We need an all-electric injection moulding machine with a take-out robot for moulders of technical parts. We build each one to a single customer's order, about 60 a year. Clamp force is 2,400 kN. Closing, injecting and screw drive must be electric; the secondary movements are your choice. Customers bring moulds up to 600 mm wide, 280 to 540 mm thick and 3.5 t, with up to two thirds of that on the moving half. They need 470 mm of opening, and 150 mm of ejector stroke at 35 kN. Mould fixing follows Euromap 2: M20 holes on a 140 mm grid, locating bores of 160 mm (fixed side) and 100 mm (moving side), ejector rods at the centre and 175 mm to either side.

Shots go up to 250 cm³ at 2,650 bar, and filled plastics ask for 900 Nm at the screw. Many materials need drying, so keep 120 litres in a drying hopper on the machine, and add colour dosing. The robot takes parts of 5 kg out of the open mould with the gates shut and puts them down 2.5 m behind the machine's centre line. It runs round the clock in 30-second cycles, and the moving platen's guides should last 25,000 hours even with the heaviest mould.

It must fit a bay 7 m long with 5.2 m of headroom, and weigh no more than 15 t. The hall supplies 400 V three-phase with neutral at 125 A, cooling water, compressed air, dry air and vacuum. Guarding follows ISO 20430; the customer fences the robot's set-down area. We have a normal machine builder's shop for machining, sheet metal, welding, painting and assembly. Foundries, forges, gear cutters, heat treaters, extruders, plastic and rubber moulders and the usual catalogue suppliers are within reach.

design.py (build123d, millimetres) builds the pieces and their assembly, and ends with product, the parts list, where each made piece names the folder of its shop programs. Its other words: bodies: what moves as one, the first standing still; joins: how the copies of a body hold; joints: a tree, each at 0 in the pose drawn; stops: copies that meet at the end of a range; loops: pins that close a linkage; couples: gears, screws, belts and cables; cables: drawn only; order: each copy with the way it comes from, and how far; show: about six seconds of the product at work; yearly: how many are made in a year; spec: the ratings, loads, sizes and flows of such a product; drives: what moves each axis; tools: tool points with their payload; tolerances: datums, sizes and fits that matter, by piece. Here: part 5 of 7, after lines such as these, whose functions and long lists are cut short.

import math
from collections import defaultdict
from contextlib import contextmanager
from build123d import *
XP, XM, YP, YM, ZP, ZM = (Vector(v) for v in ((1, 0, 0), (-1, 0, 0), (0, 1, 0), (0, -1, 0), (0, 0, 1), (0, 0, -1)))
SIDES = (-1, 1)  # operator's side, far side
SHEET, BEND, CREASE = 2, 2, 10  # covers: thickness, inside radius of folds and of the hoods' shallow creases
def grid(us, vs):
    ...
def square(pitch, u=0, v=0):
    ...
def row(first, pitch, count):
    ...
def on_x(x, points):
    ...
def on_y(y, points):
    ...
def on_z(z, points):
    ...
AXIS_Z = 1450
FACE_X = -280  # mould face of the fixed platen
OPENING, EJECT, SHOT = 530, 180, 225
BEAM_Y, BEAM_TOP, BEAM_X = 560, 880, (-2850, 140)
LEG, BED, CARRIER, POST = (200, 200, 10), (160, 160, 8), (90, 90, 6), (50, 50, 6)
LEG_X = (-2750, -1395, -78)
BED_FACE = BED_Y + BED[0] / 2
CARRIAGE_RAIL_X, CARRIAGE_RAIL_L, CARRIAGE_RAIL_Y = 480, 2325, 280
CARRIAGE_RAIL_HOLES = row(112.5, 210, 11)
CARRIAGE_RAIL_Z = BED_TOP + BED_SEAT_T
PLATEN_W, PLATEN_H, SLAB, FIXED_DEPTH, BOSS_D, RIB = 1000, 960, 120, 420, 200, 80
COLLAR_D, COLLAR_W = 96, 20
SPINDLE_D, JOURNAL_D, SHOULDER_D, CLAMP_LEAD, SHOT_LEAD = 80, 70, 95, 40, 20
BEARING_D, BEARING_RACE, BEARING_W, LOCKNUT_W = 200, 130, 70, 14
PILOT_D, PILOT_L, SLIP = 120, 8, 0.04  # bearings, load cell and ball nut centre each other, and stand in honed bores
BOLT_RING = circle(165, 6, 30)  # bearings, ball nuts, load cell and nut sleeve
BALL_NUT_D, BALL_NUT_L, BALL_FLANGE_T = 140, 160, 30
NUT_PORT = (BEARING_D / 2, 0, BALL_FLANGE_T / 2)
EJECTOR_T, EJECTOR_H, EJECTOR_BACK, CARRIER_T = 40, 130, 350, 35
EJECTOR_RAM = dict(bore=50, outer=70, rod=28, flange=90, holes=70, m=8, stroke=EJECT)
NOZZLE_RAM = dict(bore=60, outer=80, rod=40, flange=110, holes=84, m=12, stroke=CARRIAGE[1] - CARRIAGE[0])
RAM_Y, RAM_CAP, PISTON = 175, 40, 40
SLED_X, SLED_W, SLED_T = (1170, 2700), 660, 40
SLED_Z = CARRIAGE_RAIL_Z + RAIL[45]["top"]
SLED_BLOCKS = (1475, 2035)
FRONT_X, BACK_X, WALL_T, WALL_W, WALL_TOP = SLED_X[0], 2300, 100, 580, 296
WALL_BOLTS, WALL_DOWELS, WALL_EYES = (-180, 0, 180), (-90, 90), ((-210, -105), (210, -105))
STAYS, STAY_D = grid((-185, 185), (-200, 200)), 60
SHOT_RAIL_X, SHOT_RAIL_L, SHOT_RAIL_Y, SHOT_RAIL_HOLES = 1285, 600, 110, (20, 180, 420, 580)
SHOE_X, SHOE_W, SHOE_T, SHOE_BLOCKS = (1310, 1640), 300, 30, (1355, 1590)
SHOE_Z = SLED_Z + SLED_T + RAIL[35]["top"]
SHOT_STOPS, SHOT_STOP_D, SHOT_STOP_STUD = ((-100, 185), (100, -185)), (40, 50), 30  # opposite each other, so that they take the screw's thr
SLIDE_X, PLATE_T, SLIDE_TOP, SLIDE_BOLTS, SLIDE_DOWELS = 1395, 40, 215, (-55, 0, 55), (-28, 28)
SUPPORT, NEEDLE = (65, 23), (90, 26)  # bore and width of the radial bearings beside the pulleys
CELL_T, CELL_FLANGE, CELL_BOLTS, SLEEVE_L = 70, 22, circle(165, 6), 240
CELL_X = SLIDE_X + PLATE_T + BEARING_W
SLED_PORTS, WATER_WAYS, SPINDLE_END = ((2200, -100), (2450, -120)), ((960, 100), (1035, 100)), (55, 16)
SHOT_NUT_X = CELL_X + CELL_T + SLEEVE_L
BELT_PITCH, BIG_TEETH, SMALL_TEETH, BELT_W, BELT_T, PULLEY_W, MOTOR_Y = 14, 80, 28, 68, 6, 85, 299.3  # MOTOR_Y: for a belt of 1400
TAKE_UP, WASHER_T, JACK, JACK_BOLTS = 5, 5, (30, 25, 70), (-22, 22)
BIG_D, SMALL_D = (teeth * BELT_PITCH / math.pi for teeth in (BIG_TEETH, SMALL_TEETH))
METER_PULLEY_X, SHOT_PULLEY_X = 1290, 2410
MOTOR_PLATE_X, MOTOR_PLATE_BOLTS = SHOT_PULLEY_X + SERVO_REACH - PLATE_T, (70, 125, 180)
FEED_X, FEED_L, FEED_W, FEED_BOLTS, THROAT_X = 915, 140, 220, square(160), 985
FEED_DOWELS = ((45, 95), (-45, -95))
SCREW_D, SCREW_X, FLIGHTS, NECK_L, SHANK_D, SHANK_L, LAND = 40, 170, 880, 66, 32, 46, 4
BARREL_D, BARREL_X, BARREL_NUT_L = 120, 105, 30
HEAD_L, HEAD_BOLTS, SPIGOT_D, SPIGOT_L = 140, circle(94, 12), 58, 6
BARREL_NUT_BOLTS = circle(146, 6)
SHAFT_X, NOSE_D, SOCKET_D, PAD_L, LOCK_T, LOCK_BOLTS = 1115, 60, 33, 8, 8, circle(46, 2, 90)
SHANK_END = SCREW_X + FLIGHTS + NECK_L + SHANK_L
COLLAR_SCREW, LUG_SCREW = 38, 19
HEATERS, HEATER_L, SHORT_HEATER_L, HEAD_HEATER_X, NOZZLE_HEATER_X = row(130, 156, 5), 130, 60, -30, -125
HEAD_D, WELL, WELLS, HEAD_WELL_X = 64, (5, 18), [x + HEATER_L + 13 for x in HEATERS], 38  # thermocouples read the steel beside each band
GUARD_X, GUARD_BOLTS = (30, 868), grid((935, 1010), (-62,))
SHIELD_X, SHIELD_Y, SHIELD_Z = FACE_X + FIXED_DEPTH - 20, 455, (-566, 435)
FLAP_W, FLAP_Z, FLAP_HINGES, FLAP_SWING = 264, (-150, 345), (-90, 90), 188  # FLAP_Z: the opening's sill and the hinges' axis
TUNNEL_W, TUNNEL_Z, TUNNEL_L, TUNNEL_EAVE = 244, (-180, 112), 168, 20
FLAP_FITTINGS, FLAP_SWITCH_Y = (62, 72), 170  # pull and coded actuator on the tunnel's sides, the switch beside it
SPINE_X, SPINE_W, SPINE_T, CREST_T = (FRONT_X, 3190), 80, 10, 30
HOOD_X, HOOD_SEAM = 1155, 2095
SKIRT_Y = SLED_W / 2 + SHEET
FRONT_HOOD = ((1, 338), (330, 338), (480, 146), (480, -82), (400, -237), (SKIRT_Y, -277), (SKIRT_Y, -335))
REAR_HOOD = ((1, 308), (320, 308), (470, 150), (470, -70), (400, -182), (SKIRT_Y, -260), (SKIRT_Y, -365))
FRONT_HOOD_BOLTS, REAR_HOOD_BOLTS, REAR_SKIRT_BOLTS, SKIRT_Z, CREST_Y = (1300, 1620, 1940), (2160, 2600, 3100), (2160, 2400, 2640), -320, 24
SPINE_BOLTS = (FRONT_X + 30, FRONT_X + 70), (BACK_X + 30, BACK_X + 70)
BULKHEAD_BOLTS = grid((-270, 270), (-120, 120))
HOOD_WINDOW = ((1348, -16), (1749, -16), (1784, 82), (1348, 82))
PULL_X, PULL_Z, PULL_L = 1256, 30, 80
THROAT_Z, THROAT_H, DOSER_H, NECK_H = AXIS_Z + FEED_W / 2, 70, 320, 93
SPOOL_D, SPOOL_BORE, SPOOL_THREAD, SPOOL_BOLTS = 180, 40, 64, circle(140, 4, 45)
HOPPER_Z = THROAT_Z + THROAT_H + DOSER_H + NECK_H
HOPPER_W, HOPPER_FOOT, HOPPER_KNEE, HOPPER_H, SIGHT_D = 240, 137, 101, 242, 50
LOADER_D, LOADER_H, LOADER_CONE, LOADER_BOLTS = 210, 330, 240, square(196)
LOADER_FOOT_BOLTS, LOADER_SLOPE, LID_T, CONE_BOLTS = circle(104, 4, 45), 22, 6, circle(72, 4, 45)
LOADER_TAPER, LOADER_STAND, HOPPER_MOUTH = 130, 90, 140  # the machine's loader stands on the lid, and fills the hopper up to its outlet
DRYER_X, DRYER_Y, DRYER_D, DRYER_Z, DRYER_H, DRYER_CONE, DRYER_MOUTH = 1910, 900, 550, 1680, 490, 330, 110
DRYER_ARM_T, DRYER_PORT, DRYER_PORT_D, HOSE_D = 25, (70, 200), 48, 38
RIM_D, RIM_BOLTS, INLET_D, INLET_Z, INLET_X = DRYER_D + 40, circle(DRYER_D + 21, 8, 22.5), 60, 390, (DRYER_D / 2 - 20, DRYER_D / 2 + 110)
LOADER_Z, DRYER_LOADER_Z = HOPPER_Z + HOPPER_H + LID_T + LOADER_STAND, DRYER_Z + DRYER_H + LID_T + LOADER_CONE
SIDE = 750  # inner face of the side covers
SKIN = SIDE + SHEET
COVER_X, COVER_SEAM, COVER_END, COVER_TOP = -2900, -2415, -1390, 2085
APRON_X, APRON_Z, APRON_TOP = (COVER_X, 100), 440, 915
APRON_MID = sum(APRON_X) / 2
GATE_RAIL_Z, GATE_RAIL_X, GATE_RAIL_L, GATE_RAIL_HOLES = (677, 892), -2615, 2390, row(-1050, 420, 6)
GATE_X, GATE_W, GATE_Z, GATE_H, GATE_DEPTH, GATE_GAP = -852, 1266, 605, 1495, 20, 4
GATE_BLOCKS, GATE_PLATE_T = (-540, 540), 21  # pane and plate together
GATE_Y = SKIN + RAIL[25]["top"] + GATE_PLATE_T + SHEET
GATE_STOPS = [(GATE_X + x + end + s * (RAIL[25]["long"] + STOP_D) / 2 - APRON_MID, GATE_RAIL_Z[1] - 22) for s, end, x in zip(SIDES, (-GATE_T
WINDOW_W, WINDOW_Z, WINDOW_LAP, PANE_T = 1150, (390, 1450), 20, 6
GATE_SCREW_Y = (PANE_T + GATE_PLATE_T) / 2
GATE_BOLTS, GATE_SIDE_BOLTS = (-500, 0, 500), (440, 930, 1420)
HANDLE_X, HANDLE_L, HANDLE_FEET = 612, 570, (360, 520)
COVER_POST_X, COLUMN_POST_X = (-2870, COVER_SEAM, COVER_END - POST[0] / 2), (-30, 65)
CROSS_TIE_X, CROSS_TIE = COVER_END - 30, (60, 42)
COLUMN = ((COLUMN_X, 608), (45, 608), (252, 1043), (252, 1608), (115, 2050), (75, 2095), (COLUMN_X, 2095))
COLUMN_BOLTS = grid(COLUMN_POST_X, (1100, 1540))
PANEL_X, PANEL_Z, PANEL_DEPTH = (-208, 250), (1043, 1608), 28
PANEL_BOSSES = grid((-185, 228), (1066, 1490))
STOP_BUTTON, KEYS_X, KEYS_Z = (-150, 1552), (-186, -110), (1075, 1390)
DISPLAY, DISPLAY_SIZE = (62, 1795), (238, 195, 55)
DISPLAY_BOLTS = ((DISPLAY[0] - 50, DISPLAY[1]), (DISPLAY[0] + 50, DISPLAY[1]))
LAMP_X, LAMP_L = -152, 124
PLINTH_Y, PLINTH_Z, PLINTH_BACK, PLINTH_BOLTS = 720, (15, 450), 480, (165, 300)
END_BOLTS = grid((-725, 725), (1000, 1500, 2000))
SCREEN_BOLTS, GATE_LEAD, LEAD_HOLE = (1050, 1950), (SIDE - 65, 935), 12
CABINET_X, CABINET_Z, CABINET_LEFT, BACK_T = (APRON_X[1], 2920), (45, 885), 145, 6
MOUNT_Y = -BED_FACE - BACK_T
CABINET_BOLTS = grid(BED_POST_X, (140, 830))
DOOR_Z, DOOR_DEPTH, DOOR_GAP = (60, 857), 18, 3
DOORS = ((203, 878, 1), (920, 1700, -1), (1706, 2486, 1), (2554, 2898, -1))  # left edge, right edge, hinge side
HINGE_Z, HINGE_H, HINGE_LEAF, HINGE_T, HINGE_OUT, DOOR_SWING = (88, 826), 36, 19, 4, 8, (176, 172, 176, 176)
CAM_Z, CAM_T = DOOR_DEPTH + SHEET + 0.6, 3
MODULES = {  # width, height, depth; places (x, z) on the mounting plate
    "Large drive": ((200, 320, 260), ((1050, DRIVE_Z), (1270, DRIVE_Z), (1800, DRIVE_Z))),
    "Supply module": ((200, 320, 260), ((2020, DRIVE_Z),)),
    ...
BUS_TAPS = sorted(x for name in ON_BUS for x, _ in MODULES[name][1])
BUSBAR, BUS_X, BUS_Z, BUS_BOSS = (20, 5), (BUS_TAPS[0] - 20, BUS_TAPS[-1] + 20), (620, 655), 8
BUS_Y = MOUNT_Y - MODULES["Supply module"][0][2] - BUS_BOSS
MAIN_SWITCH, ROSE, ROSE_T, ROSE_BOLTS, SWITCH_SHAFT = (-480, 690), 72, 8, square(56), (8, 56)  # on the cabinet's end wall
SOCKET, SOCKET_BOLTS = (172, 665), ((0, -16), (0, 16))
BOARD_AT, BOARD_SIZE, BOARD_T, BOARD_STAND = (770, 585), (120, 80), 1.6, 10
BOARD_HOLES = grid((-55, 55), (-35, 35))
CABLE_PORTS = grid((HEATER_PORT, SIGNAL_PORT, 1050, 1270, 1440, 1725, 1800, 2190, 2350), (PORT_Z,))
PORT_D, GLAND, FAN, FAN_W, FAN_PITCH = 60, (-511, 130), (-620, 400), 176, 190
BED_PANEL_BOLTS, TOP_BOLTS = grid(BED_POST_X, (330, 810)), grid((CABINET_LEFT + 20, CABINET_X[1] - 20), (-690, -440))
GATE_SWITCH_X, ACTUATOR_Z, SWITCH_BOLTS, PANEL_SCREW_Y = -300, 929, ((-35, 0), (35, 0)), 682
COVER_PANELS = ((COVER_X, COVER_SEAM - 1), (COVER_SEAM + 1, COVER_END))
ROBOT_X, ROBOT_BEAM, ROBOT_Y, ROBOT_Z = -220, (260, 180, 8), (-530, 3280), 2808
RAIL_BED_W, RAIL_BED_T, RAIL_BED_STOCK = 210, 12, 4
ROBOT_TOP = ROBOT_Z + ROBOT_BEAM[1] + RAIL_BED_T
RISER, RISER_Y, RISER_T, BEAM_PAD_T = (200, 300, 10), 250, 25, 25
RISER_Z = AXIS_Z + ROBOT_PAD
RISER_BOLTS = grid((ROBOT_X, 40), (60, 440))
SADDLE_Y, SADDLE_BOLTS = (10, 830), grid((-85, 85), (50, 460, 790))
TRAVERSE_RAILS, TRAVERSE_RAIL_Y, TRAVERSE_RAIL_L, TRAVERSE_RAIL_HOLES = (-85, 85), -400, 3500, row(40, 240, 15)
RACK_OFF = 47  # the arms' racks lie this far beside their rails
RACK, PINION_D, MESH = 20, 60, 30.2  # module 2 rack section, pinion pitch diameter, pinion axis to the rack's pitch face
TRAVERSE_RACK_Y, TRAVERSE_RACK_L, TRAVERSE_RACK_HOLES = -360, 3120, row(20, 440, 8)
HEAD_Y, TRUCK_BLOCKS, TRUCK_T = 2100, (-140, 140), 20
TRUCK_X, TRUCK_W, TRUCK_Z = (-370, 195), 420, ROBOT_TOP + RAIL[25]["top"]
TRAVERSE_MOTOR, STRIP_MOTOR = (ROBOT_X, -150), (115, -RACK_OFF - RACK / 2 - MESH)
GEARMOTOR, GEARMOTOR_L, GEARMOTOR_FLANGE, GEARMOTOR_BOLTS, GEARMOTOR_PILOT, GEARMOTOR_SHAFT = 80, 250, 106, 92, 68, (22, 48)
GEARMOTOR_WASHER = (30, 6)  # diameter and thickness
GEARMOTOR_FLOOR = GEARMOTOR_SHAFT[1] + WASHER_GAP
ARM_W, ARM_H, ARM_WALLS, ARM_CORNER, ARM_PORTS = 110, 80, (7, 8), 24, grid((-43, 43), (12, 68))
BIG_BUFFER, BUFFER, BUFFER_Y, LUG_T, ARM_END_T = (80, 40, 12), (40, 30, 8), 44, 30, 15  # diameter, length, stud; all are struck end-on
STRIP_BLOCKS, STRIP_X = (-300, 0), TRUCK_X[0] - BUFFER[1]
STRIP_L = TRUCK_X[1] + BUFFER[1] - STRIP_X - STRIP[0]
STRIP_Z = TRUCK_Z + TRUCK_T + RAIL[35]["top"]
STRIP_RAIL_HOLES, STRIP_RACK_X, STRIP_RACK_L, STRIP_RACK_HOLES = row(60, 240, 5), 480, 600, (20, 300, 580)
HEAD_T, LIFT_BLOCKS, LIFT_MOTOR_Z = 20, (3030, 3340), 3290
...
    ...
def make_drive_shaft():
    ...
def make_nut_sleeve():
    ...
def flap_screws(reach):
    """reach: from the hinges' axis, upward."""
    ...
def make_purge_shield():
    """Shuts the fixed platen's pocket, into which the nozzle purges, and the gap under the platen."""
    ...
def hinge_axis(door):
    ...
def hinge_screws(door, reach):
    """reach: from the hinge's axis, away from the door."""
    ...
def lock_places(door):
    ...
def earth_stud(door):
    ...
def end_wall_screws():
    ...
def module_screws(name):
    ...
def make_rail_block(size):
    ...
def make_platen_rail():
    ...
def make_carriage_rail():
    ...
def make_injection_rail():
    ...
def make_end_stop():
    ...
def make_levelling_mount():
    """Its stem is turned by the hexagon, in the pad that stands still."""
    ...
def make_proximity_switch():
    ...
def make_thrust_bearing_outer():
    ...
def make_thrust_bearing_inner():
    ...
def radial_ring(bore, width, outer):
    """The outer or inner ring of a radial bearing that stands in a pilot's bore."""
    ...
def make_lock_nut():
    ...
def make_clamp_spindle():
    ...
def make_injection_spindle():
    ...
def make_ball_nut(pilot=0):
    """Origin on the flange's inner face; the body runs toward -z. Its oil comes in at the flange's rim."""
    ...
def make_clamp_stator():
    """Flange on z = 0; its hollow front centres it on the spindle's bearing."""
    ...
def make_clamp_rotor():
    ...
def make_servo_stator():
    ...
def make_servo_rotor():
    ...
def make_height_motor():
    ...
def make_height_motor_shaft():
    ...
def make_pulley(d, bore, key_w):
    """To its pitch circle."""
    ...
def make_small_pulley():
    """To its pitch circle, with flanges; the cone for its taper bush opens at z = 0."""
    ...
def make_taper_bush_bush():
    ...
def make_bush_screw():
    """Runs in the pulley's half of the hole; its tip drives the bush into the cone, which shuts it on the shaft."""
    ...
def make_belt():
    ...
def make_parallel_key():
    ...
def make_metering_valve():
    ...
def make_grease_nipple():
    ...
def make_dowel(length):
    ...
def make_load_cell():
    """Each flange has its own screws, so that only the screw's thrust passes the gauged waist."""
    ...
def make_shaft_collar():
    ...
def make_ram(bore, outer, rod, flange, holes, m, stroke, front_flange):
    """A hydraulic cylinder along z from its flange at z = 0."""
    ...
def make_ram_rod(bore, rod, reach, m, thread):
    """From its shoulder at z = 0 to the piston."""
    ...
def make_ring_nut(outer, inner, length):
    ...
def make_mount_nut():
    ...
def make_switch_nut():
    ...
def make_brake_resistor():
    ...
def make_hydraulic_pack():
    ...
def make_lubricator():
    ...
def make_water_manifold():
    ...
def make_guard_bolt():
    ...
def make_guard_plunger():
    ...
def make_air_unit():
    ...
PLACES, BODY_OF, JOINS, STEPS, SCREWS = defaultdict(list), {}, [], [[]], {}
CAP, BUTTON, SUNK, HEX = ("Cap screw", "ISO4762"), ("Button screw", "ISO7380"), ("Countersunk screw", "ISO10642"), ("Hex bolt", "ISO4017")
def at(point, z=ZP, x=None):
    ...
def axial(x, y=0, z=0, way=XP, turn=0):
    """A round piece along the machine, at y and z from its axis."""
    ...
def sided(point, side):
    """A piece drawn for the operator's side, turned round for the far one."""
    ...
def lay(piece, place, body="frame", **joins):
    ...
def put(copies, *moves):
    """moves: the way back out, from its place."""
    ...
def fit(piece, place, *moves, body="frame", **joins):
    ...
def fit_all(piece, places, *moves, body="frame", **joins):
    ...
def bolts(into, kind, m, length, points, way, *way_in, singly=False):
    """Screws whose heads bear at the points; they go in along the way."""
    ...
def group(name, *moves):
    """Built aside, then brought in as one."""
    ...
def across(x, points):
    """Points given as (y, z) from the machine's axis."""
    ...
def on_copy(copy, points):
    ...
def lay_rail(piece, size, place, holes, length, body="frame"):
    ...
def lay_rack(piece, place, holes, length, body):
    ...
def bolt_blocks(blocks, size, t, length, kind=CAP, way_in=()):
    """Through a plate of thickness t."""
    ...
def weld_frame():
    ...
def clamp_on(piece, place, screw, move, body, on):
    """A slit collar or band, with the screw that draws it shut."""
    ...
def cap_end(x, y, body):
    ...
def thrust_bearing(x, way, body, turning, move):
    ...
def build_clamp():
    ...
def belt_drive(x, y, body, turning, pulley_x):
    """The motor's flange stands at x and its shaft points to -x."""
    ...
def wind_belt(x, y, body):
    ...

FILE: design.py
def build_injection_unit():
    unit, slide, screw, spindle = "carriage", "slide", "screw", "injection spindle"
    for s in SIDES:
        lay_rail("Carriage rail", 45, Pos(CARRIAGE_RAIL_X, s * CARRIAGE_RAIL_Y, CARRIAGE_RAIL_Z), CARRIAGE_RAIL_HOLES, 40)
    with group("injection unit", XP * 3400):
        sled = fit("Sled", (SLED_X[0], 0, SLED_Z), body=unit)
        bolt_blocks(fit_all("Rail block 45", on_z(CARRIAGE_RAIL_Z, grid(SLED_BLOCKS, half(2 * CARRIAGE_RAIL_Y))), ZM * 100, body=unit), 45, SLED_T, 55)
        deck = SLED_Z + SLED_T
        for s in SIDES:
            lay_rail("Injection rail", 35, Pos(SHOT_RAIL_X, s * SHOT_RAIL_Y, deck), SHOT_RAIL_HOLES, 30, unit)
        with group("slide", XM * 500):
            shoe = fit("Slide shoe", (SHOE_X[0], 0, SHOE_Z), body=slide)
            bolt_blocks(fit_all("Rail block 35", on_z(deck, grid(SHOE_BLOCKS, half(2 * SHOT_RAIL_Y))), ZM * 100, body=slide), 35, SHOE_T, 40)
            plate = fit("Slide plate", (SLIDE_X, 0, AXIS_Z), ZP * 100, body=slide)
            bolts(shoe, CAP, 12, 50, [(SLIDE_X + PLATE_T / 2, y, SHOE_Z) for y in SLIDE_BOLTS], ZP)
            fit_all("Long dowel", [(SLIDE_X + PLATE_T / 2, y, SHOE_Z) for y in SLIDE_DOWELS], ZM * 60, body=slide, press=[shoe, plate])
            thrust_bearing(SLIDE_X + PLATE_T, XP, slide, screw, XP * 300)
            shaft = fit("Drive shaft", axial(SHAFT_X), XM * 250, body=screw)
            fit("Lock nut", axial(CELL_X), XP * 200, body=screw)
            put([lay("Needle bearing", axial(SLIDE_X), slide, press=plate), lay("Needle bearing ring", axial(SLIDE_X), screw, press=shaft)], XM * 320)
            with group("load cell", XP * 200):
                fit("Nut sleeve", axial(CELL_X + CELL_T), body=slide)
                fit("Load cell", axial(CELL_X), XM * 50, body=slide)
                bolts(shoe, CAP, 12, 45, across(CELL_X + CELL_T - CELL_FLANGE, CELL_BOLTS), XP, XM * 110)
            bolts(shoe, CAP, 12, 130, across(SLIDE_X, BOLT_RING), XP)
            belt_drive(SLIDE_X + PLATE_T, -MOTOR_Y, slide, "metering motor", METER_PULLEY_X)
            fit("Parallel key", axial(METER_PULLEY_X + PULLEY_W - 43, JOURNAL_D / 2 - 7), YP * 200, body=screw)
            fit("Screw pulley", axial(METER_PULLEY_X), XM * 350, body=screw)
            clamp_on("Shaft collar", axial(METER_PULLEY_X - COLLAR_W), (10, COLLAR_SCREW, 10), XM * 300, screw, shaft)
            wind_belt(METER_PULLEY_X, -MOTOR_Y, slide)
        shoulder = BACK_X - BEARING_W
        rod = lay("Injection spindle", axial(shoulder, way=XM), spindle)
        nut = lay("Injection ball nut", axial(SHOT_NUT_X + BALL_FLANGE_T, way=XM, turn=180), slide)
        put([nut, rod], XP * 1000)
        fit("Metering valve", at(on_copy(nut, [NUT_PORT])[0], YM), YM * 30, ZP * 400, body=slide)
        bolts(shoe, CAP, 12, 55, across(SHOT_NUT_X + BALL_FLANGE_T, BOLT_RING), XM)
        thrust_bearing(shoulder, XP, unit, spindle, XP * 500)
        fit("Lock nut", axial(BACK_X), XP * 500, body=spindle)
        with group("back wall", XP * 900):
            back = fit("Back wall", (BACK_X, 0, AXIS_Z), body=unit)
            fit_all("Rear stop", [axial(BACK_X, y, z, XM) for y, z in SHOT_STOPS], XM * 50, body=unit)
        place = axial(BACK_X + WALL_T - SUPPORT[1])
        put([lay("Support bearing", place, unit, press=back), lay("Support bearing ring", place, spindle, press=rod)], XP * 200)
        bolts(sled, CAP, 12, 90, across(shoulder, BOLT_RING), XP, singly=True)
        with group("front wall", XM * 300):
            front = fit("Front wall", (FRONT_X, 0, AXIS_Z), body=unit)
            fit_all("Front stop", [axial(FRONT_X + WALL_T, y, z) for y, z in SHOT_STOPS], XP * 50, body=unit)
            fit_all("Eye bolt", [at(p, XM, ZP) for p in across(FRONT_X, WALL_EYES)], XM * 50, body=unit)
            fit_all("Short dowel", [axial(FRONT_X - 15, y, z) for y, z in FEED_DOWELS], XM * 40, body=unit, press=front)
        bolts(sled, CAP, 16, 70, on_z(SLED_Z, grid([x + WALL_T / 2 for x in (FRONT_X, BACK_X)], WALL_BOLTS)), ZP)
        for wall, holes in ((front, wall_dowels()[:2]), (back, wall_dowels()[2:])):
            fit_all("Long dowel", on_z(deck - 35, holes), ZM * 70, body=unit, press=[sled, wall])
        for y, z in STAYS:
            fit("Stay", (FRONT_X + WALL_T, y, AXIS_Z + z), ZP * 300 if z > 0 else Vector(0, math.copysign(400, y), 0), body=unit)
        bolts(sled, CAP, 20, 140, across(FRONT_X, STAYS), XP)
        bolts(sled, CAP, 20, 140, across(BACK_X + WALL_T, STAYS), XM)
        fit("Spindle pulley", axial(SHOT_PULLEY_X), XP * 350, body=spindle, press=rod)
        cap_end(SHOT_PULLEY_X + PULLEY_W, 0, spindle)
        with group("injection motor", XP * 400):
            fit("Motor plate", (MOTOR_PLATE_X, 0, AXIS_Z), body=unit)
            belt_drive(MOTOR_PLATE_X + PLATE_T, MOTOR_Y, unit, "injection motor", SHOT_PULLEY_X)
        bolts(sled, CAP, 16, 70, [(MOTOR_PLATE_X + PLATE_T / 2, y, SLED_Z) for y in MOTOR_PLATE_BOLTS], ZP)
        wind_belt(SHOT_PULLEY_X, MOTOR_Y, unit)
        fit("Bulkhead", (FRONT_X, 0, AXIS_Z), XM * 200, body=unit)
        bolts(sled, BUTTON, 6, 12, across(FRONT_X - SHEET, BULKHEAD_BOLTS), XP)
        fit("Thrust pad", axial(SHANK_END), XM * 100, body=screw)
        fit("Plasticising screw", axial(SCREW_X), XM * 100, body=screw)
        lock = fit("Screw lock", axial(SHAFT_X - LOCK_T), YM * 400, body=screw)
        bolts(lock, CAP, 6, 16, on_copy(lock, on_z(0, LOCK_BOLTS)), XP)
        with group("non-return valve", XM * 60):
            fit("Screw tip", axial(SCREW_X), body=screw)
            fit("Check ring", axial(SCREW_X), XP * 80, body="check ring")
            fit("Ring seat", axial(SCREW_X), XP * 50, body=screw)
        fit("Feed spacer", (FEED_X + FEED_L, 0, AXIS_Z), XM * 1200, body=unit)
        with group("barrel", XM * 1100):
            barrel = fit("Barrel", axial(BARREL_X), body=unit)
            fit("Barrel nut", axial(FEED_X + FEED_L), XP * 50, body=unit)
            with group("feed block", XM * 1000):
                feed = fit("Feed block", (FEED_X, 0, AXIS_Z), body=unit)
                fit_all("Short dowel", [axial(FEED_X + FEED_L - 15, y, z) for y, z in FEED_DOWELS], XP * 40, body=unit, press=feed)
            bolts(barrel, CAP, 8, 45, across(FEED_X + FEED_L + BARREL_NUT_L, BARREL_NUT_BOLTS), XM)
            bolts(barrel, CAP, 16, 60, [(THROAT_X, 0, AXIS_Z - FEED_W / 2)], ZP)
            for s in SIDES:
                fit_all("Hose nipple", [at(p, ZP * s) for p in on_z(AXIS_Z + s * FEED_W / 2, WATER_WAYS)], ZP * s * 40, body=unit)
        bolts(barrel, CAP, 20, 300, across(FEED_X, FEED_BOLTS), XP)
        for x in HEATERS[::-1]:
            clamp_on("Barrel heater", axial(x), (12, BARREL_D / 2 + LUG_SCREW, HEATER_L / 2), XM * (x + HEATER_L), unit, barrel)
        head = fit("Barrel head", axial(BARREL_X), XM * 100, body=unit)
        bolts(barrel, CAP, 12, 70, across(BARREL_X - 45, HEAD_BOLTS), XP)
        clamp_on("Head heater", axial(HEAD_HEATER_X), (12, HEAD_D / 2 + LUG_SCREW, SHORT_HEATER_L / 2), XM * 100, unit, head)
        fit_all("Thermocouple", [*((x, 0, AXIS_Z + BARREL_D / 2) for x in WELLS), (HEAD_WELL_X, 0, AXIS_Z + HEAD_D / 2)], ZP * 60, body=unit)
        nozzle = fit("Nozzle", axial(BARREL_X - HEAD_L), XM * 50, body=unit)
        clamp_on("Nozzle heater", axial(NOZZLE_HEATER_X), (12, 18 + LUG_SCREW, SHORT_HEATER_L / 2), XM * 150, unit, nozzle)
        fit("Barrel guard", (FEED_X, 0, AXIS_Z), ZP * 500, body=unit)
        for s in SIDES:
            bolts(barrel, BUTTON, 6, 10, [(x, s * (FEED_W / 2 + SHEET), AXIS_Z + z) for x, z in GUARD_BOLTS], YM * s)
            put([lay("Nozzle cylinder", axial(FRONT_X, s * RAM_Y, way=XM), unit), lay("Nozzle piston rod", axial(FACE_X + SLAB, s * RAM_Y))], XM * 10, YP * s * 400)
            bolts(sled, CAP, 12, 35, across(FRONT_X - 15, square(NOZZLE_RAM["holes"], s * RAM_Y)), XP)


def hang_purge_flap():
    name, face, w = "purge flap", SHIELD_X + SHEET, TUNNEL_W / 2
    x, z = face + FLAP_FITTINGS[0], AXIS_Z + FLAP_FITTINGS[1]
    with group(name, XP * 10, ZP * 900):
        flap = fit("Purge flap", (SHIELD_X, 0, AXIS_Z), body=name)
        tunnel = fit("Purge tunnel", (face, 0, AXIS_Z), XP * 50, body=name, weld=flap)
        fit_all("Clinch nut M4", [at(p, XM) for p in across(SHIELD_X, flap_screws(-17))], XM * 50, body=name, press=flap)
        fit_all("Clinch nut M5", [at((x + u, w - SHEET, z), YM) for u, _ in SWITCH_BOLTS], YM * 50, body=name, press=tunnel)
        actuator = fit("Gate actuator", at((x, w, z), YP), YP * 50, body=name)
        bolts(actuator, CAP, 5, 10, on_copy(actuator, on_z(6, SWITCH_BOLTS)), YM)
        pull = fit("Hood pull", at((x, -w, z), XP, ZM), YM * 50, body=name)
        bolts(pull, CAP, 5, 12, on_copy(pull, [(0, SHEET, u) for u in half(PULL_L)]), YM)
        for y in FLAP_HINGES:
            place = at((face + HINGE_OUT, y, AXIS_Z + FLAP_Z[1]), YM, ZP)
            put([lay("Door leaf", place, name), lay("Frame leaf", place)], XP * 50)
        bolts(flap, BUTTON, 4, 8, across(face + HINGE_T, flap_screws(-17)), XM)
    bolts("Purge shield-1", BUTTON, 4, 8, across(face + HINGE_T, flap_screws(12)), XM)


def fit_hood():
    unit, top = "carriage", AXIS_Z + WALL_TOP
    tail = fit("Tail plate", (SLED_X[1], 0, AXIS_Z), XP * 700, body=unit)
    bolts(tail, CAP, 6, 12, [(SLED_X[1] - 20, s * 80, SLED_Z + SLED_T + SHEET) for s in SIDES], ZM)
    fit("Spine", (SPINE_X[0], 0, top), ZP * 100, body=unit)
    bolts(tail, SUNK, 8, 30, [(x, 0, top + SPINE_T) for x in SPINE_BOLTS[1]], ZM)
    bolts(tail, SUNK, 5, 20, [(SPINE_X[1] - 40, s * 20, top + SPINE_T) for s in SIDES], ZM)
    for s in SIDES:
        fit("Nut", at((SPINE_X[1] - 40, s * 20, top - SHEET), ZM), ZM * 12, YP * s * 600, body=unit)
    fit("Crest", (SPINE_X[0], 0, top + SPINE_T), ZP * 100, body=unit)
    bolts(tail, SUNK, 8, 60, [(x, 0, top + SPINE_T + CREST_T) for x in SPINE_BOLTS[0]], ZM)
    face, place = -FRONT_HOOD[2][0], (HOOD_SEAM, 0, AXIS_Z)
    with group("front hood", YM * 700):
        hood = fit("Near front hood", place, body=unit)
        fit("Hood pane", (HOOD_WINDOW[0][0], face + SHEET, AXIS_Z + HOOD_WINDOW[0][1]), YP * 600, body=unit, glue=hood)
        pull = fit("Hood pull", (PULL_X, face, AXIS_Z + PULL_Z), YM * 50, body=unit)
        bolts(pull, CAP, 5, 12, on_copy(pull, [(0, SHEET, z) for z in half(PULL_L)]), YM)
    fit("Far front hood", place, YP * 200, ZP * 900, body=unit)
    fit("Near rear hood", place, YM * 700, body=unit)
    fit("Far rear hood", place, YP * 700, body=unit)
    for xs, section in ((FRONT_HOOD_BOLTS, FRONT_HOOD), (REAR_HOOD_BOLTS, REAR_HOOD)):
        bolts(tail, BUTTON, 6, 12, on_z(AXIS_Z + section[0][1], grid(xs, half(2 * CREST_Y))), ZM)
    for s in SIDES:
        bolts(tail, BUTTON, 6, 12, [(x, s * SKIRT_Y, AXIS_Z + SKIRT_Z) for x in (*FRONT_HOOD_BOLTS, *REAR_SKIRT_BOLTS)], YM * s)


def fit_loader(vessel, place, body):
    copies = [lay(piece, place, body) for piece in (vessel, "Loader lid", "Loader control")]
    put(copies, ZP * 400)
    return copies[0]


def fit_hoppers():
    unit, x = "carriage", THROAT_X
    fit("Throat", (x, 0, THROAT_Z), ZP * 400, body=unit)
    doser = fit("Doser", (x, 0, THROAT_Z + THROAT_H), ZP * 400, body=unit)
    bolts(doser, HEX, 8, 25, on_copy(doser, on_z(12, SPOOL_BOLTS)), ZM, singly=True)
    with group("hopper", ZP * 100):
        neck = fit("Hopper neck", (x, 0, HOPPER_Z - NECK_H), body=unit)
        trough = fit("Hopper trough", (x, 0, HOPPER_Z), ZP * 50, body=unit, weld=neck)
        cheeks = []
        for s in SIDES:
            cheeks.append(fit("Hopper cheek", (x, s * (HOPPER_W - SHEET) / 2 + SHEET / 2, HOPPER_Z), YP * s * 50, body=unit, weld=trough))
        fit("Hopper lid", (x, 0, HOPPER_Z + HOPPER_H), ZP * 50, body=unit, weld=[trough, *cheeks])
        for s, cheek in zip(SIDES, cheeks):
            fit("Sight glass", at((x + 8, s * HOPPER_W / 2, HOPPER_Z + HOPPER_KNEE + 6), YP * s), YP * s * 50, body=unit, glue=cheek)
    loader = fit_loader("Loader body", Pos(x, 0, LOADER_Z), unit)
    bolts(loader, HEX, 6, 12, on_copy(loader, on_z(6 - LOADER_STAND, LOADER_BOLTS)), ZM)
    foot, top = DRYER_Z - DRYER_CONE, DRYER_Z + DRYER_H
    with group("dryer", ZP * 600):
        cone = fit("Dryer cone", (DRYER_X, DRYER_Y, foot))
        fit("Dryer flange", (DRYER_X, DRYER_Y, foot + SHEET), ZP * 400, weld=cone)
        drum = fit("Dryer drum", (DRYER_X, DRYER_Y, DRYER_Z), ZP * 50, weld=cone)
        fit("Dryer rim", (DRYER_X, DRYER_Y, top - LID_T), ZP * 50, weld=drum)
        fit("Dryer inlet", at((DRYER_X + INLET_X[0], DRYER_Y, DRYER_Z + INLET_Z), XP), XP * 50, weld=drum)
        lid = fit("Dryer lid", (DRYER_X, DRYER_Y, top), ZP * 50)
        bolts(lid, HEX, 6, 12, on_copy(lid, on_z(LID_T, RIM_BOLTS)), ZM)
        fit("Hose grommet", at(on_copy(lid, on_z(LID_T, [DRYER_PORT]))[0], ZM), ZP * 30, press=lid)
    bolts(cone, CAP, 8, 35, on_copy(cone, on_z(-DRYER_ARM_T, CONE_BOLTS)), ZP)
    loader = fit_loader("Dryer loader body", at((DRYER_X, DRYER_Y, DRYER_LOADER_Z), ZP, YM), "frame")
    bolts(loader, HEX, 6, 16, on_copy(loader, on_z(8 - LOADER_CONE, LOADER_FOOT_BOLTS)), ZM)


def hang_door(k, piece):
    door, name = DOORS[k], f"door {k + 1}"
    hinges = [at((hinge_axis(door), -SKIN - HINGE_OUT, z), ZP * door[2], XP * door[2]) for z in HINGE_Z]
    with group(name, YM * 200):
        sheet = fit(piece, (hinge_axis(door), -SKIN, 0), body=name)
        fit_all("Clinch nut M4", [at(p, YP) for p in on_y(-SIDE, hinge_screws(door, -17))], YP * 50, body=name, press=sheet)
        if not lock_places(door):
            fit("Door lip", (door[0], DOOR_DEPTH - SKIN, sum(DOOR_Z) / 2), YP * 50, body=name, weld=sheet)  # in stitches, so that the door stays flat
        for (x, z), way, side in zip(lock_places(door), (ZM, ZP), ("lower", "upper")):
            place = at((x, -SKIN, z), YP, way)
            fit("Lock body", place, YM * 50, body=name)
            fit("Lock ring nut", place * Pos(0, 0, SHEET), YP * 50, body=name)
            fit("Lock key", place, YM * 50, body=f"{name} {side} lock")
        x, z = earth_stud(door)
        bolts(sheet, BUTTON, 5, 12, [(x, -SKIN, z)], YP)
        fit("Nut", at((x, -SIDE, z), YP), YP * 50, body=name)
        for place in hinges:
            put([lay("Door leaf", place, name), lay("Frame leaf", place)], YM * 50)
        bolts(sheet, BUTTON, 4, 8, on_y(-SKIN - HINGE_T, hinge_screws(door, -17)), YP)
    bolts("Cabinet front-1", BUTTON, 4, 8, on_y(-SKIN - HINGE_T, hinge_screws(door, 12)), YP)
    for (x, z), way, side in zip(lock_places(door), (ZM, ZP), ("lower", "upper")):
        cam = fit("Lock cam", at((x, -SKIN, z), YP, way), YP * 30, ZP * (1100 - z), body=f"{name} {side} lock")
        bolts(cam, CAP, 5, 10, on_copy(cam, [(0, 0, CAM_Z + CAM_T)]), YM)


def build_cabinet():
    x1, floor = CABINET_X[1], CABINET_Z[0] + SHEET
    with group("cabinet", YM * 600):
        plate = fit("Mounting plate", (0, MOUNT_Y, 0))
        shell = fit("Cabinet shell", (0, 0, 0), YM * 100, weld=plate)
        fit_all("Clinch nut M5", [at(p, ZM) for p in on_z(CABINET_Z[1] - 2 * SHEET, TOP_BOLTS)], ZM * 20, YM * 400, press=shell)
        fit_all("Clinch nut M4", [at(p, XM) for p in on_x(x1 - SHEET, end_wall_screws())], XM * 20, YM * 400, press=shell)
        with group("cabinet front", YM * 100):
            front = fit("Cabinet front", (0, -SIDE, 0), weld=shell)
            bars = fit_all("Lock bar", [(CABINET_LEFT + 10, -SIDE, z) for z in (floor, DOOR_Z[1] + DOOR_GAP)], YP * 100, weld=front)
            mains = fit("Mains front", (0, -SIDE, 0), YM * 50, weld=[shell, *bars])
            for sheet, doors in ((front, DOORS[:3]), (mains, DOORS[3:])):
                fit_all("Clinch nut M4", [at(p, YP) for door in doors for p in on_y(-SIDE, hinge_screws(door, 12))], YP * 50, press=sheet)
            fit_all("Door stop", [(door[door[2] < 0] + door[2] * 130, DOOR_DEPTH - SKIN, floor) for door in DOORS], YP * 100, weld=bars[0])
        socket = fit("Service socket", (SOCKET[0], -SKIN, SOCKET[1]), YM * 50)
        bolts(socket, CAP, 4, 10, on_copy(socket, on_y(SHEET, SOCKET_BOLTS)), YM)
        fit("Mains gland", at((x1, *GLAND), XP), XP * 50)
        fit("Gland nut", at((x1 - SHEET, *GLAND), XM), XM * 300, ZP * 1000)
    bolts(plate, CAP, 8, 16, on_y(MOUNT_Y, CABINET_BOLTS), YP)
    fit_all("Grommet", [at(p, YP) for p in on_y(MOUNT_Y, CABLE_PORTS)], YM * 100, press=plate)
    for name, (_, places) in MODULES.items():
        fit_all(name, on_y(MOUNT_Y, places), YM * 600)
        bolts(plate, CAP, 5, 10, on_y(MOUNT_Y - 5, module_screws(name)), YP, YM * 600)
    bars = fit_all("Busbar", [(0, BUS_Y, z) for z in BUS_Z], YM * 20, ZP * 500)
    bolts(plate, CAP, 6, 16, on_y(BUS_Y - BUSBAR[1], grid(BUS_TAPS, BUS_Z)), YP)
    fit("Busbar cover", (0, BUS_Y, 0), YM * 30, ZP * 500, snap=bars)
    place = at((x1, *MAIN_SWITCH), XP, ZP)
    rose = lay("Switch rose", place)
    put([rose, lay("Switch handle", place, "main switch")], XP * 100)
    bolts(rose, BUTTON, 4, 12, on_copy(rose, on_z(ROSE_T, ROSE_BOLTS)), XM)
    holes = [(BOARD_AT[0] + x, BOARD_AT[1] + z) for x, z in BOARD_HOLES]
    fit_all("Board spacer", [at(p, YM) for p in on_y(MOUNT_Y, holes)], YM * 600)
    fit("Output board", at((BOARD_AT[0], MOUNT_Y - BOARD_STAND, BOARD_AT[1]), YM), YM * 600)
    bolts(plate, CAP, 3, 16, on_y(MOUNT_Y - BOARD_STAND - BOARD_T, holes), YP)
    for k, piece in ((0, "Controller door"), (2, "Right drive door"), (1, "Left drive door"), (3, "Mains door")):
        hang_door(k, piece)
    fan = fit("Cabinet fan", at((x1, *FAN), XP), XP * 100)
    bolts(fan, BUTTON, 4, 12, on_copy(fan, on_z(8, square(FAN_PITCH))), XM)
    fit("Cabinet top", (0, 0, CABINET_Z[1]), ZP * 30, YM * 600)
    bolts(plate, BUTTON, 5, 8, on_z(CABINET_Z[1], TOP_BOLTS), ZM)
    fit("Bed panel", (0, BED_FACE, 0), YP * 100, XP * 2800)
    bolts(plate, BUTTON, 6, 12, on_y(BED_FACE + SHEET, BED_PANEL_BOLTS), YM)


def build_controls():
    column = fit("Control column", (0, -GATE_Y, AXIS_Z))
    put([lay(piece, (DISPLAY[0], -GATE_Y, DISPLAY[1])) for piece in ("Display case", "Display glass")], YM * 100)
    bolts(column, CAP, 5, 12, on_y(SHEET - GATE_Y, DISPLAY_BOLTS), YM)
    lamp = fit("Status lamp", (LAMP_X, 30 - GATE_Y, COLUMN[-1][1]), ZP * 50)
    bolts(lamp, CAP, 4, 10, on_copy(lamp, [(x, 0, -SHEET) for x in (-40, 40)]), ZP)


def fit_stop_button(face, out):
    place = at((STOP_BUTTON[0], face, STOP_BUTTON[1]), out)
    fit("Stop button", place, out * 80)
    fit("Button nut", place * Pos(0, 0, -SHEET - 5), -out * 80)


def build_panel():
    face = -GATE_Y - PANEL_DEPTH
    with group("control panel", YM * 100):
        panel = fit("Control panel", (0, face, AXIS_Z))
        fit_all("Panel boss", [at(p, YP) for p in on_y(face + SHEET, PANEL_BOSSES)], YP * 50, weld=panel)
        fit("Touch screen", (0, face, AXIS_Z), YP * 50, glue=panel)
        fit("Key strip", (sum(KEYS_X) / 2, face, sum(KEYS_Z) / 2), YM * 50, glue=panel)
        fit_stop_button(face, YM)
    bolts(panel, CAP, 5, 12, on_y(SHEET - GATE_Y, PANEL_BOSSES), YM)


def fit_plinths():
    middle = sum(PLINTH_Z) / 2
    for s in SIDES:
        out = YP * s
        plinth = fit("Long plinth", sided((sum(LEG_X[:2]) / 2, s * PLINTH_Y, middle), s), out * 400)
        fit("Short plinth", at((LEG_X[2] - LEG[0] / 2 - SHEET, s * PLINTH_Y, middle), ZM * s, XP), out * 400)
        for way, xs in ((XP, LEG_X[::2]), (XM, LEG_X[1:2])):
            bolts(plinth, BUTTON, 6, 12, [(x - way.X * (LEG[0] / 2 + SHEET), s * BEAM_Y, z) for x, z in grid(xs, PLINTH_BOLTS)], way)


def hang_gate(s, gate):
    """It runs onto its rails from their free end, and the second buffer shuts it in."""
    out, place, y = YP * s, sided((GATE_X, s * GATE_Y, GATE_Z), s), SHEET + GATE_SCREW_Y
    opened, shut = (at((APRON_MID + x, s * SKIN, z), out) for x, z in GATE_STOPS)
    fit("End stop", shut, out * 100)
    with group(gate, XM * (GATE_RAIL_L + 20), out * 200):
        fit("Gate plate", place * Pos(0, SHEET, 0), body=gate)
        blocks = fit_all("Rail block 25", [at((GATE_X + x, s * SKIN, z), out, XP) for x, z in grid(GATE_BLOCKS, GATE_RAIL_Z)], -out * 100, body=gate)
        bolt_blocks(blocks, 25, GATE_PLATE_T - PANE_T, 25, SUNK)
        actuator = fit("Gate actuator", at((GATE_SWITCH_X, s * (GATE_Y - SHEET - GATE_PLATE_T), ACTUATOR_Z), -out), -out * 100, body=gate)
        bolts(actuator, CAP, 5, 16, on_copy(actuator, on_z(6, SWITCH_BOLTS)), out)
        with group(f"{gate} skin", out * 100):
            sheet = fit("Gate", place, body=gate)
            fit("Gate pane", place * Pos(0, SHEET, WINDOW_Z[0]), -out * 50, body=gate, glue=sheet)
            fit("Gate handle", place * Pos(HANDLE_X, 0, 0), out * 50, body=gate)
            bolts(sheet, CAP, 6, 12, on_copy(sheet, [(HANDLE_X, SHEET, z) for z in HANDLE_FEET]), out)
        bolts(sheet, BUTTON, 5, 12, on_copy(sheet, [(x, y, 0) for x in GATE_BOLTS]), ZP)
        for edge in SIDES:
            bolts(sheet, BUTTON, 5, 12, on_copy(sheet, [(edge * GATE_W / 2, y, z) for z in GATE_SIDE_BOLTS]), XP * edge * s)
    fit("End stop", opened, out * 100)


def fit_guards():
    for s, name in zip(SIDES, ("Near", "Far")):
        out = YP * s
        switch = fit("Gate switch", (GATE_SWITCH_X, s * (SIDE - 20), APRON_TOP), out * 200)
        bolts(switch, CAP, 5, 12, on_copy(switch, on_z(6, SWITCH_BOLTS)), ZM)
        fit(f"{name} apron", (APRON_MID, s * SKIN, APRON_Z), out * 200)
        for z in GATE_RAIL_Z:
            lay_rail("Gate rail", 25, at((GATE_RAIL_X, s * SKIN, z), out, XP), [APRON_MID + x - GATE_RAIL_X for x in GATE_RAIL_HOLES], 25)
        for piece, span in zip(("Narrow cover", "Wide cover"), COVER_PANELS):
            panel = fit(piece, sided((sum(span) / 2, s * SKIN, APRON_TOP), s), out * 200)
            bolts(panel, BUTTON, 6, 12, [p for x in panel_screws(span) for p in ((x, s * (SIDE - POST[0] / 2), COVER_TOP + SHEET), (x, s * PANEL_SCREW_Y, APRON_TOP + SHEET))], ZM)
        x = COLUMN_POST_X[1] + POST[0] / 2
        guard = fit("Platen guard", sided((x + SHEET / 2, 0, 0), -s), XP * 10, out * 400)
        bolts(guard, BUTTON, 6, 12, [(x + SHEET, s * (SIDE - POST[0] / 2), z) for z in SCREEN_BOLTS], XM)
        fit("Small grommet", at((x + SHEET, s * GATE_LEAD[0], GATE_LEAD[1]), XM), XP * 12, out * 400, press=guard)
        fit_all("Column spacer", [at(p, out) for p in on_y(s * SIDE, COLUMN_BOLTS)], out * 100)
        if s < 0:
            with group("control column", out * 200):
                build_controls()
        else:
            with group("far column", out * 200):
                fit("Far column", (0, GATE_Y, AXIS_Z))
                fit_stop_button(GATE_Y, out)
        bolts(guard, BUTTON, 6, 70, on_y(s * GATE_Y, COLUMN_BOLTS), -out)
        if s < 0:
            build_panel()
        hang_gate(s, f"{name.lower()} gate")
    x = COVER_POST_X[0] - POST[0] / 2
    bolts(fit("End cover", (x, 0, AXIS_Z), XM * 200), BUTTON, 6, 12, on_x(x - SHEET, END_BOLTS), XP)
    tie = fit("Cross tie", (CROSS_TIE_X, 0, COVER_TOP), ZP * 200)
    for s in SIDES:
        bolts(tie, BUTTON, 6, 12, [(CROSS_TIE_X, s * (SIDE - POST[0] - SHEET), COVER_TOP - POST[1] / 2)], YP * s, YM * s * 20, ZM * 40, XP * 100, ZP * 300)


def robot_drive(place, body, axis, pinion):
    """A gearmotor with its pinion; place: its flange, with the shaft along z."""
    way = Plane(place).z_dir
    with group(f"{axis} drive", -way * 100):
        motor, shaft = lay("Gearmotor", place, body), lay("Gearmotor shaft", place, f"{axis} pinion")
        put([motor, shaft])
        fit(pinion, place, way * 80, body=f"{axis} pinion")
        washer = fit("Gearmotor washer", place * Pos(0, 0, GEARMOTOR_FLOOR), way * 40, body=f"{axis} pinion")
        bolts(shaft, SUNK, 8, 20, on_copy(washer, [(0, 0, GEARMOTOR_WASHER[1])]), -way)
    bolts(motor, CAP, 6, 25, on_copy(motor, on_z(-10, square(GEARMOTOR_BOLTS))), way)

def close_arm(arm, length):
    place = PLACES[arm.rsplit("-", 1)[0]][0] * Pos(length, 0, 0)
    along = Plane(place).x_dir
    plate = fit("Arm end", place, along * 50, body=BODY_OF[arm])
    bolts(plate, CAP, 10, 40, on_copy(plate, on_x(ARM_END_T, ARM_PORTS)), -along)


def build_robot():
    truck, strip, lift, wrist = "robot carriage", "strip arm", "vertical arm", "gripper"
    x, under, middle = ROBOT_X, ROBOT_Z - BEAM_PAD_T - RISER_T, ROBOT_Z + ROBOT_BEAM[1] / 2
    with group("riser", ZP * 400):
        base = fit("Riser base", (x, RISER_Y, RISER_Z))
        riser = fit("Riser", (x, RISER_Y, RISER_Z + RISER_T), ZP * 50, weld=base)
        saddle = fit("Riser saddle", (x, 0, under), ZP * 50, weld=riser)
        fit_all("Riser gusset", [(x + s * 50, RISER_Y + RISER[1] / 2, under) for s in SIDES], YP * 600, weld=[riser, saddle])
    bolts(base, CAP, 20, 55, on_z(RISER_Z + RISER_T, RISER_BOLTS), ZM, ZP * 280, XM * 600)
    with group("traverse", ZP * 200):
        beam = fit("Traverse beam", (x, 0, middle))
        fit("Beam pad", (x, 0, ROBOT_Z - BEAM_PAD_T), ZM * 50, weld=beam)
        beds = [fit(piece, (x, y, ROBOT_TOP - RAIL_BED_T), ZP * 50, weld=beam) for piece, y in zip(("Near rail bed", "Far rail bed"), row(TRAVERSE_RAIL_Y, TRAVERSE_RAIL_L / 2, 2))]
        for s, bed, y in zip(SIDES, beds, (TRAVERSE_RAIL_Y, TRAVERSE_RAIL_Y + TRAVERSE_RAIL_L)):
            fit("Buffer lug", sided((x, y, ROBOT_TOP - RAIL_BED_T), s), ZP * 50, weld=[beam, bed])
            fit("Traverse buffer", at((x, y, BUFFER_Z), YM * s), YM * s * 40)
        for u in TRAVERSE_RAILS:
            lay_rail("Traverse rail", 25, at((x + u, TRAVERSE_RAIL_Y, ROBOT_TOP), ZP, YP), TRAVERSE_RAIL_HOLES, 20)
        lay_rack("Traverse rack", at((x + MESH + RACK / 2, TRAVERSE_RACK_Y, ROBOT_TOP), ZP, YP), TRAVERSE_RACK_HOLES, 20, "frame")
    bolts(beam, CAP, 16, 45, [(x + u, y, under) for u, y in SADDLE_BOLTS], ZP, singly=True)
    face = x + ROBOT_BEAM[0] / 2
    fit("Chain tray", (face, 0, TRAY_Z), XP * 200)
    bolts(beam, BUTTON, 6, 12, [(face + SHEET, y, TRAY_Z + 60) for y in TRAY_BOLTS], XM)

    deck = TRUCK_Z + TRUCK_T
    runners = [copy for y in TRUCK_BLOCKS for copy in fit_all("Rail block 25", [at((x + u, HEAD_Y + y, ROBOT_TOP), ZP, YP) for u in TRAVERSE_RAILS], YP * 1600, body=truck)]
    with group("robot head", ZP * 1400):
        plate = fit("Truck", (0, HEAD_Y, TRUCK_Z), body=truck)
        for u, way in zip(TRUCK_X, (XM, XP)):
            fit_all("Arm buffer", [at((u, HEAD_Y + s * BUFFER_Y, BUFFER_Z), way) for s in SIDES], way * 40, body=truck)
        bolt_blocks(fit_all("Rail block 35", [at((u, HEAD_Y, STRIP_Z), ZM) for u in STRIP_BLOCKS], ZP * 100, body=truck), 35, TRUCK_T, 30)
        with group("strip arm", XM * 1200):
            arm = fit("Strip arm", (STRIP_X, HEAD_Y, STRIP_Z), body=strip)
            lay_rail("Strip rail", 35, at((STRIP_X + 10, HEAD_Y, STRIP_Z), ZM), [u - 10 for u in STRIP_RAIL_HOLES], 25, strip)
            lay_rack("Strip rack", at((STRIP_X + STRIP_RACK_X, HEAD_Y - RACK_OFF, STRIP_Z), ZM), STRIP_RACK_HOLES, 25, strip)
            head = fit("Head plate", (STRIP_X - HEAD_T, HEAD_Y, STRIP_Z), XM * 50, body=strip)
            bolts(arm, SUNK, 10, 45, on_copy(head, on_x(0, ARM_PORTS)), XP)
            for z, way in zip(HEAD_Z, (ZM, ZP)):
                fit_all("Arm buffer", [at((STRIP_X - HEAD_T / 2, HEAD_Y + s * BUFFER_Y, z), way) for s in SIDES], way * 40, body=strip)
            y, z = HEAD_Y + CLEAR_SWITCH[0], CLEAR_SWITCH[1]
            fit("Proximity switch", at((LIFT_X + 12, y, z), XM), XP * 120, body=strip)
            fit("Switch nut", at((STRIP_X, y, z), XP), XP * 120, body=strip)
            bolt_blocks(fit_all("Rail block 25", [at((LIFT_X, HEAD_Y, z), XP, ZP) for z in LIFT_BLOCKS], XM * 100, body=strip), 25, HEAD_T, 30)
        close_arm(arm, STRIP_L)
        with group("vertical arm", ZM * 1100):
            arm = fit("Vertical arm", at((LIFT_X, HEAD_Y, LIFT_Z), XM, ZP), body=lift)
            lay_rail("Vertical rail", 25, at((LIFT_X, HEAD_Y, LIFT_Z + LIFT_RAIL_X), XP, ZP), LIFT_RAIL_HOLES, 20, lift)
            lay_rack("Vertical rack", at((LIFT_X, HEAD_Y + RACK_OFF, LIFT_Z + LIFT_RACK_X), XP, ZP), LIFT_RACK_HOLES, 25, lift)
            place = PLACES["Vertical arm"][0]
            lug = fit("Arm lug", place * Pos(LIFT_LUG_X, 0, 0), XP * 100, body=lift)
            bolts(lug, CAP, 8, 75, on_copy(lug, on_z(-60, LIFT_LUG_BOLTS)), XM)
            cam = fit("Switch cam", place * Pos(CLEAR_CAM_X, CLEAR_SWITCH[0], 0), XP * 100, body=lift)
            bolts(cam, SUNK, 6, 25, on_copy(cam, [(u, 0, -10) for u in CAM_BOLTS]), XM)
            centre = Vector(LIFT_X - ARM_H / 2, HEAD_Y, LIFT_Z - WRIST_PLATE_T)
            with group("wrist", ZM * 50):
                flange = fit("Wrist plate", centre, body=lift)
                put([lay("Wrist case", centre + ZM * WRIST_DROP, lift), lay("Wrist yoke", centre + ZM * WRIST_DROP, wrist)], ZM * 50)
                bolts(flange, CAP, 6, 20, on_copy(flange, on_z(WRIST_PLATE_T, WRIST_BOLTS)), ZM)
            for s in SIDES:
                bolts(flange, CAP, 6, 25, on_copy(flange, [(z - ARM_H / 2, y, 0) for y, z in ARM_PORTS if y * s > 0]), ZP, ZM * 30, YP * s * 80)
            hand = fit("Gripper plate", centre + ZM * (WRIST_DROP + WRIST_REACH + GRIPPER_T), ZM * 50, body=wrist)
            bolts(hand, CAP, 6, 20, on_copy(hand, on_z(0, GRIPPER_BOLTS)), ZP)
            fit_all("Vacuum cup", on_copy(hand, on_z(0, CUPS)), ZM * 50, body=wrist)
        close_arm(arm, LIFT_L)
        robot_drive(at((STRIP_X, HEAD_Y + RACK_OFF + RACK / 2 + MESH, LIFT_MOTOR_Z), XM, YM), strip, "vertical", "Vertical pinion")
        robot_drive(at((STRIP_MOTOR[0], HEAD_Y + STRIP_MOTOR[1], TRUCK_Z), ZP, YM), truck, "strip", "Strip pinion")
        valves = fit("Valve island", (VALVES_AT[0], HEAD_Y + VALVES_AT[1], deck), ZP * 200, body=truck)
        bolts(valves, CAP, 5, 20, on_copy(valves, [(s * 70, 0, 6) for s in SIDES]), ZM)
        with group("valve box", YM * 300):
            box = fit("Valve box", (0, HEAD_Y + VALVE_BOX_Y, deck), body=truck)
            fit("Grommet", at((LOOM_PORT[0], HEAD_Y + VALVE_BOX_Y, deck + LOOM_PORT[1]), YP), YM * 50, body=truck, press=box)
            fit("Junction box", (0, HEAD_Y, deck + SHEET), YP * 100, body=truck)
        bolts(plate, CAP, 6, 30, on_copy(plate, on_z(0, VALVE_BOX_BOLTS)), ZP)
    bolt_blocks(runners, 25, TRUCK_T, 30)
    robot_drive(at((TRAVERSE_MOTOR[0], HEAD_Y + TRAVERSE_MOTOR[1], deck), ZM, XP), truck, "traverse", "Traverse pinion")
    for s, y in zip(SIDES, ROBOT_Y):
        place = sided((x, y + s * (BEND + SHEET), middle), s)
        cap = fit("Beam end", place, YP * s * 150)
        for side in SIDES:
            bolts(cap, BUTTON, 6, 12, [(x + side * (ROBOT_BEAM[0] / 2 + SHEET), y - s * CAP_BOLT, middle)], XM * side)
            fit("Corner lamp", place * at((side * (ROBOT_BEAM[0] / 2 + SHEET), 0, -ROBOT_BEAM[1] / 2 - SHEET - 0.5), YM, ZP if side > 0 else XP), YP * s * 50, glue=cap)


weld_frame()
build_clamp()
build_injection_unit()
hang_purge_flap()
fit_plinths()
build_cabinet()
fit_hood()
fit_hoppers()
fit_guards()
build_robot()


def copies(name, piece):
    return [place * piece for place in PLACES[name]]


if __name__ == "__main__":
    assembly = Compound(children=[
        *copies("Clamp beam", make_clamp_beam()),  # Clamp beam
        *copies("Cross beam", make_cross_beam()),  # Cross beam
        *copies("Cross tube", make_cross_tube()),  # Cross tube
        *copies("Leg", make_leg()),  # Leg
        *copies("Leg foot", make_leg_foot()),  # Leg foot
        *copies("Rail seat", make_rail_seat()),  # Rail seat
        *copies("Platen pad", make_platen_pad()),  # Platen pad
        *copies("Bed stub", make_bed_stub()),  # Bed stub
        *copies("Bed post", make_bed_post()),  # Bed post
        *copies("Post foot", make_post_foot()),  # Post foot
        *copies("Bed tie", make_bed_tie()),  # Bed tie
        *copies("Sill", make_sill()),  # Sill
        *copies("Pack tray", make_pack_tray()),  # Pack tray
        *copies("Bed beam", make_bed_beam()),  # Bed beam
        *copies("Beam cap", make_beam_cap()),  # Beam cap
        *copies("Bed seat", make_bed_seat()),  # Bed seat
        *copies("Stand plate", make_stand_plate()),  # Stand plate
        *copies("Stand post", make_stand_post()),  # Stand post
        *copies("Dryer column", make_dryer_column()),  # Dryer column
        *copies("Dryer arm", make_dryer_arm()),  # Dryer arm
        *copies("Service shelf", make_service_shelf()),  # Service shelf
        *copies("Lower carrier", make_lower_carrier()),  # Lower carrier
        *copies("Near carrier", make_near_carrier()),  # Near carrier
        *copies("Corner post", make_corner_post()),  # Corner post
        *copies("Cover post", make_cover_post()),  # Cover post
        *copies("Column post", make_column_post()),  # Column post
        *copies("Top rail", make_top_rail()),  # Top rail
        *copies("Far carrier", make_far_carrier()),  # Far carrier
        *copies("Cross rail", make_cross_rail()),  # Cross rail
        *copies("Mount nut", make_mount_nut()),  # Mount nut
        *copies("Levelling mount", make_levelling_mount()),  # Levelling mount
        *copies("Air unit", make_air_unit()),  # Air unit
        *copies("Brake resistor", make_brake_resistor()),  # Brake resistor
        *copies("Lubricator", make_lubricator()),  # Lubricator
        *copies("Water manifold", make_water_manifold()),  # Water manifold
        *copies("Hydraulic pack", make_hydraulic_pack()),  # Hydraulic pack
        *copies("Platen rail", make_platen_rail()),  # Platen rail
        *copies("Rail block 45", make_rail_block(45)),  # Rail block 45
        *copies("End stop", make_end_stop()),  # End stop
        *copies("Proximity switch", make_proximity_switch()),  # Proximity switch
        *copies("Switch nut", make_switch_nut()),  # Switch nut
        *copies("Rear platen", make_rear_platen()),  # Rear platen
        *copies("Tie bar bush", make_tie_bar_bush()),  # Tie bar bush
        *copies("Guide rod", make_guide_rod()),  # Guide rod
        *copies("Stop ring", make_stop_ring()),  # Stop ring
        *copies("Shaft collar", make_shaft_collar()),  # Shaft collar
        *copies("Crosshead", make_crosshead()),  # Crosshead
        *copies("Guide bush", make_guide_bush()),  # Guide bush
        *copies("Clamp ball nut", make_ball_nut()),  # Clamp ball nut
        *copies("Clamp spindle", make_clamp_spindle()),  # Clamp spindle
        *copies("End cap", make_end_cap()),  # End cap
        *copies("Thrust bearing", make_thrust_bearing_outer()),  # Thrust bearing
        *copies("Thrust bearing ring", make_thrust_bearing_inner()),  # Thrust bearing ring
        *copies("Lock nut", make_lock_nut()),  # Lock nut
        *copies("Clamp motor", make_clamp_stator()),  # Clamp motor
        *copies("Clamp rotor", make_clamp_rotor()),  # Clamp rotor
        *copies("Crosshead link", make_crosshead_link()),  # Crosshead link
        *copies("Small bush", make_small_bush()),  # Small bush
        *copies("Metering valve", make_metering_valve()),  # Metering valve
        *copies("Crosshead pin", make_crosshead_pin()),  # Crosshead pin
        *copies("Keeper", make_keeper()),  # Keeper
        *copies("Rear link", make_rear_link()),  # Rear link
        *copies("Toggle bush", make_toggle_bush()),  # Toggle bush
        *copies("Rear pin", make_rear_pin()),  # Rear pin
        *copies("Arm spacer", make_arm_spacer()),  # Arm spacer
        *copies("Arm pin", make_arm_pin()),  # Arm pin
        *copies("Moving platen", make_moving_platen()),  # Moving platen
        *copies("Ejector guide", make_ejector_guide()),  # Ejector guide
        *copies("Ejector plate", make_ejector_plate()),  # Ejector plate
        *copies("Ejector bush", make_ejector_bush()),  # Ejector bush
        *copies("Ejector rod", make_ejector_rod()),  # Ejector rod
        *copies("Ejector carrier", make_ejector_carrier()),  # Ejector carrier
        *copies("Ejector cylinder", make_ram(**EJECTOR_RAM, front_flange=True)),  # Ejector cylinder
        *copies("Ejector piston rod", make_ram_rod(EJECTOR_RAM["bore"], EJECTOR_RAM["rod"], CARRIER_T + RAM_CAP + EJECT, 20, 30)),  # Ejector piston rod
        *copies("Front link", make_front_link()),  # Front link
        *copies("Link spacer", make_link_spacer()),  # Link spacer
        *copies("Link pin", make_link_pin()),  # Link pin
        *copies("Guard rack", make_guard_rack()),  # Guard rack
        *copies("Guard arm", make_guard_arm()),  # Guard arm
        *copies("Rack hook", make_rack_hook()),  # Rack hook
        *copies("Guard bolt", make_guard_bolt()),  # Guard bolt
        *copies("Guard plunger", make_guard_plunger()),  # Guard plunger
        *copies("Fixed platen", make_fixed_platen()),  # Fixed platen
        *copies("Purge shield", make_purge_shield()),  # Purge shield
        *copies("Tie nut", make_tie_nut()),  # Tie nut
        *copies("Tie bar", make_tie_bar()),  # Tie bar
        *copies("Tie bar lock", make_tie_bar_lock()),  # Tie bar lock
        *copies("Ring guide", make_ring_guide()),  # Ring guide
        *copies("Ring gear", make_ring_gear()),  # Ring gear
        *copies("Height nut", make_height_nut()),  # Height nut
        *copies("Spacer", make_spacer()),  # Spacer
        *copies("Retainer", make_retainer()),  # Retainer
        *copies("Height plate", make_height_plate()),  # Height plate
        *copies("Height motor shaft", make_height_motor_shaft()),  # Height motor shaft
        *copies("Height motor", make_height_motor()),  # Height motor
        *copies("Height pinion", make_height_pinion()),  # Height pinion
        *copies("Pinion washer", make_pinion_washer()),  # Pinion washer
        *copies("Grease nipple", make_grease_nipple()),  # Grease nipple
        *copies("Carriage rail", make_carriage_rail()),  # Carriage rail
        *copies("Sled", make_sled()),  # Sled
        *copies("Injection rail", make_injection_rail()),  # Injection rail
        *copies("Slide shoe", make_slide_shoe()),  # Slide shoe
        *copies("Rail block 35", make_rail_block(35)),  # Rail block 35
        *copies("Slide plate", make_slide_plate()),  # Slide plate
        *copies("Long dowel", make_dowel(50)),  # Long dowel
        *copies("Drive shaft", make_drive_shaft()),  # Drive shaft
        *copies("Needle bearing", radial_ring(*NEEDLE, outer=True)),  # Needle bearing
        *copies("Needle bearing ring", radial_ring(*NEEDLE, outer=False)),  # Needle bearing ring
        *copies("Load cell", make_load_cell()),  # Load cell
        *copies("Nut sleeve", make_nut_sleeve()),  # Nut sleeve
        *copies("Servo shaft", make_servo_rotor()),  # Servo shaft
        *copies("Servo motor", make_servo_stator()),  # Servo motor
        *copies("Motor washer", make_ring_nut(35, 13, WASHER_T)),  # Motor washer
        *copies("Jack block", make_jack_block()),  # Jack block
        *copies("Small pulley", make_small_pulley()),  # Small pulley
        *copies("Taper bush", make_taper_bush_bush()),  # Taper bush
        *copies("Bush screw", make_bush_screw()),  # Bush screw
        *copies("Parallel key", make_parallel_key()),  # Parallel key
        *copies("Screw pulley", make_pulley(BIG_D, JOURNAL_D, 20)),  # Screw pulley
        *copies("Belt", make_belt()),  # Belt
        *copies("Injection spindle", make_injection_spindle()),  # Injection spindle
        *copies("Injection ball nut", make_ball_nut(PILOT_L)),  # Injection ball nut
        *copies("Back wall", make_back_wall()),  # Back wall
        *copies("Rear stop", make_rear_stop()),  # Rear stop
        *copies("Support bearing", radial_ring(*SUPPORT, outer=True)),  # Support bearing
        *copies("Support bearing ring", radial_ring(*SUPPORT, outer=False)),  # Support bearing ring
        *copies("Front wall", make_front_wall()),  # Front wall
        *copies("Front stop", make_front_stop()),  # Front stop
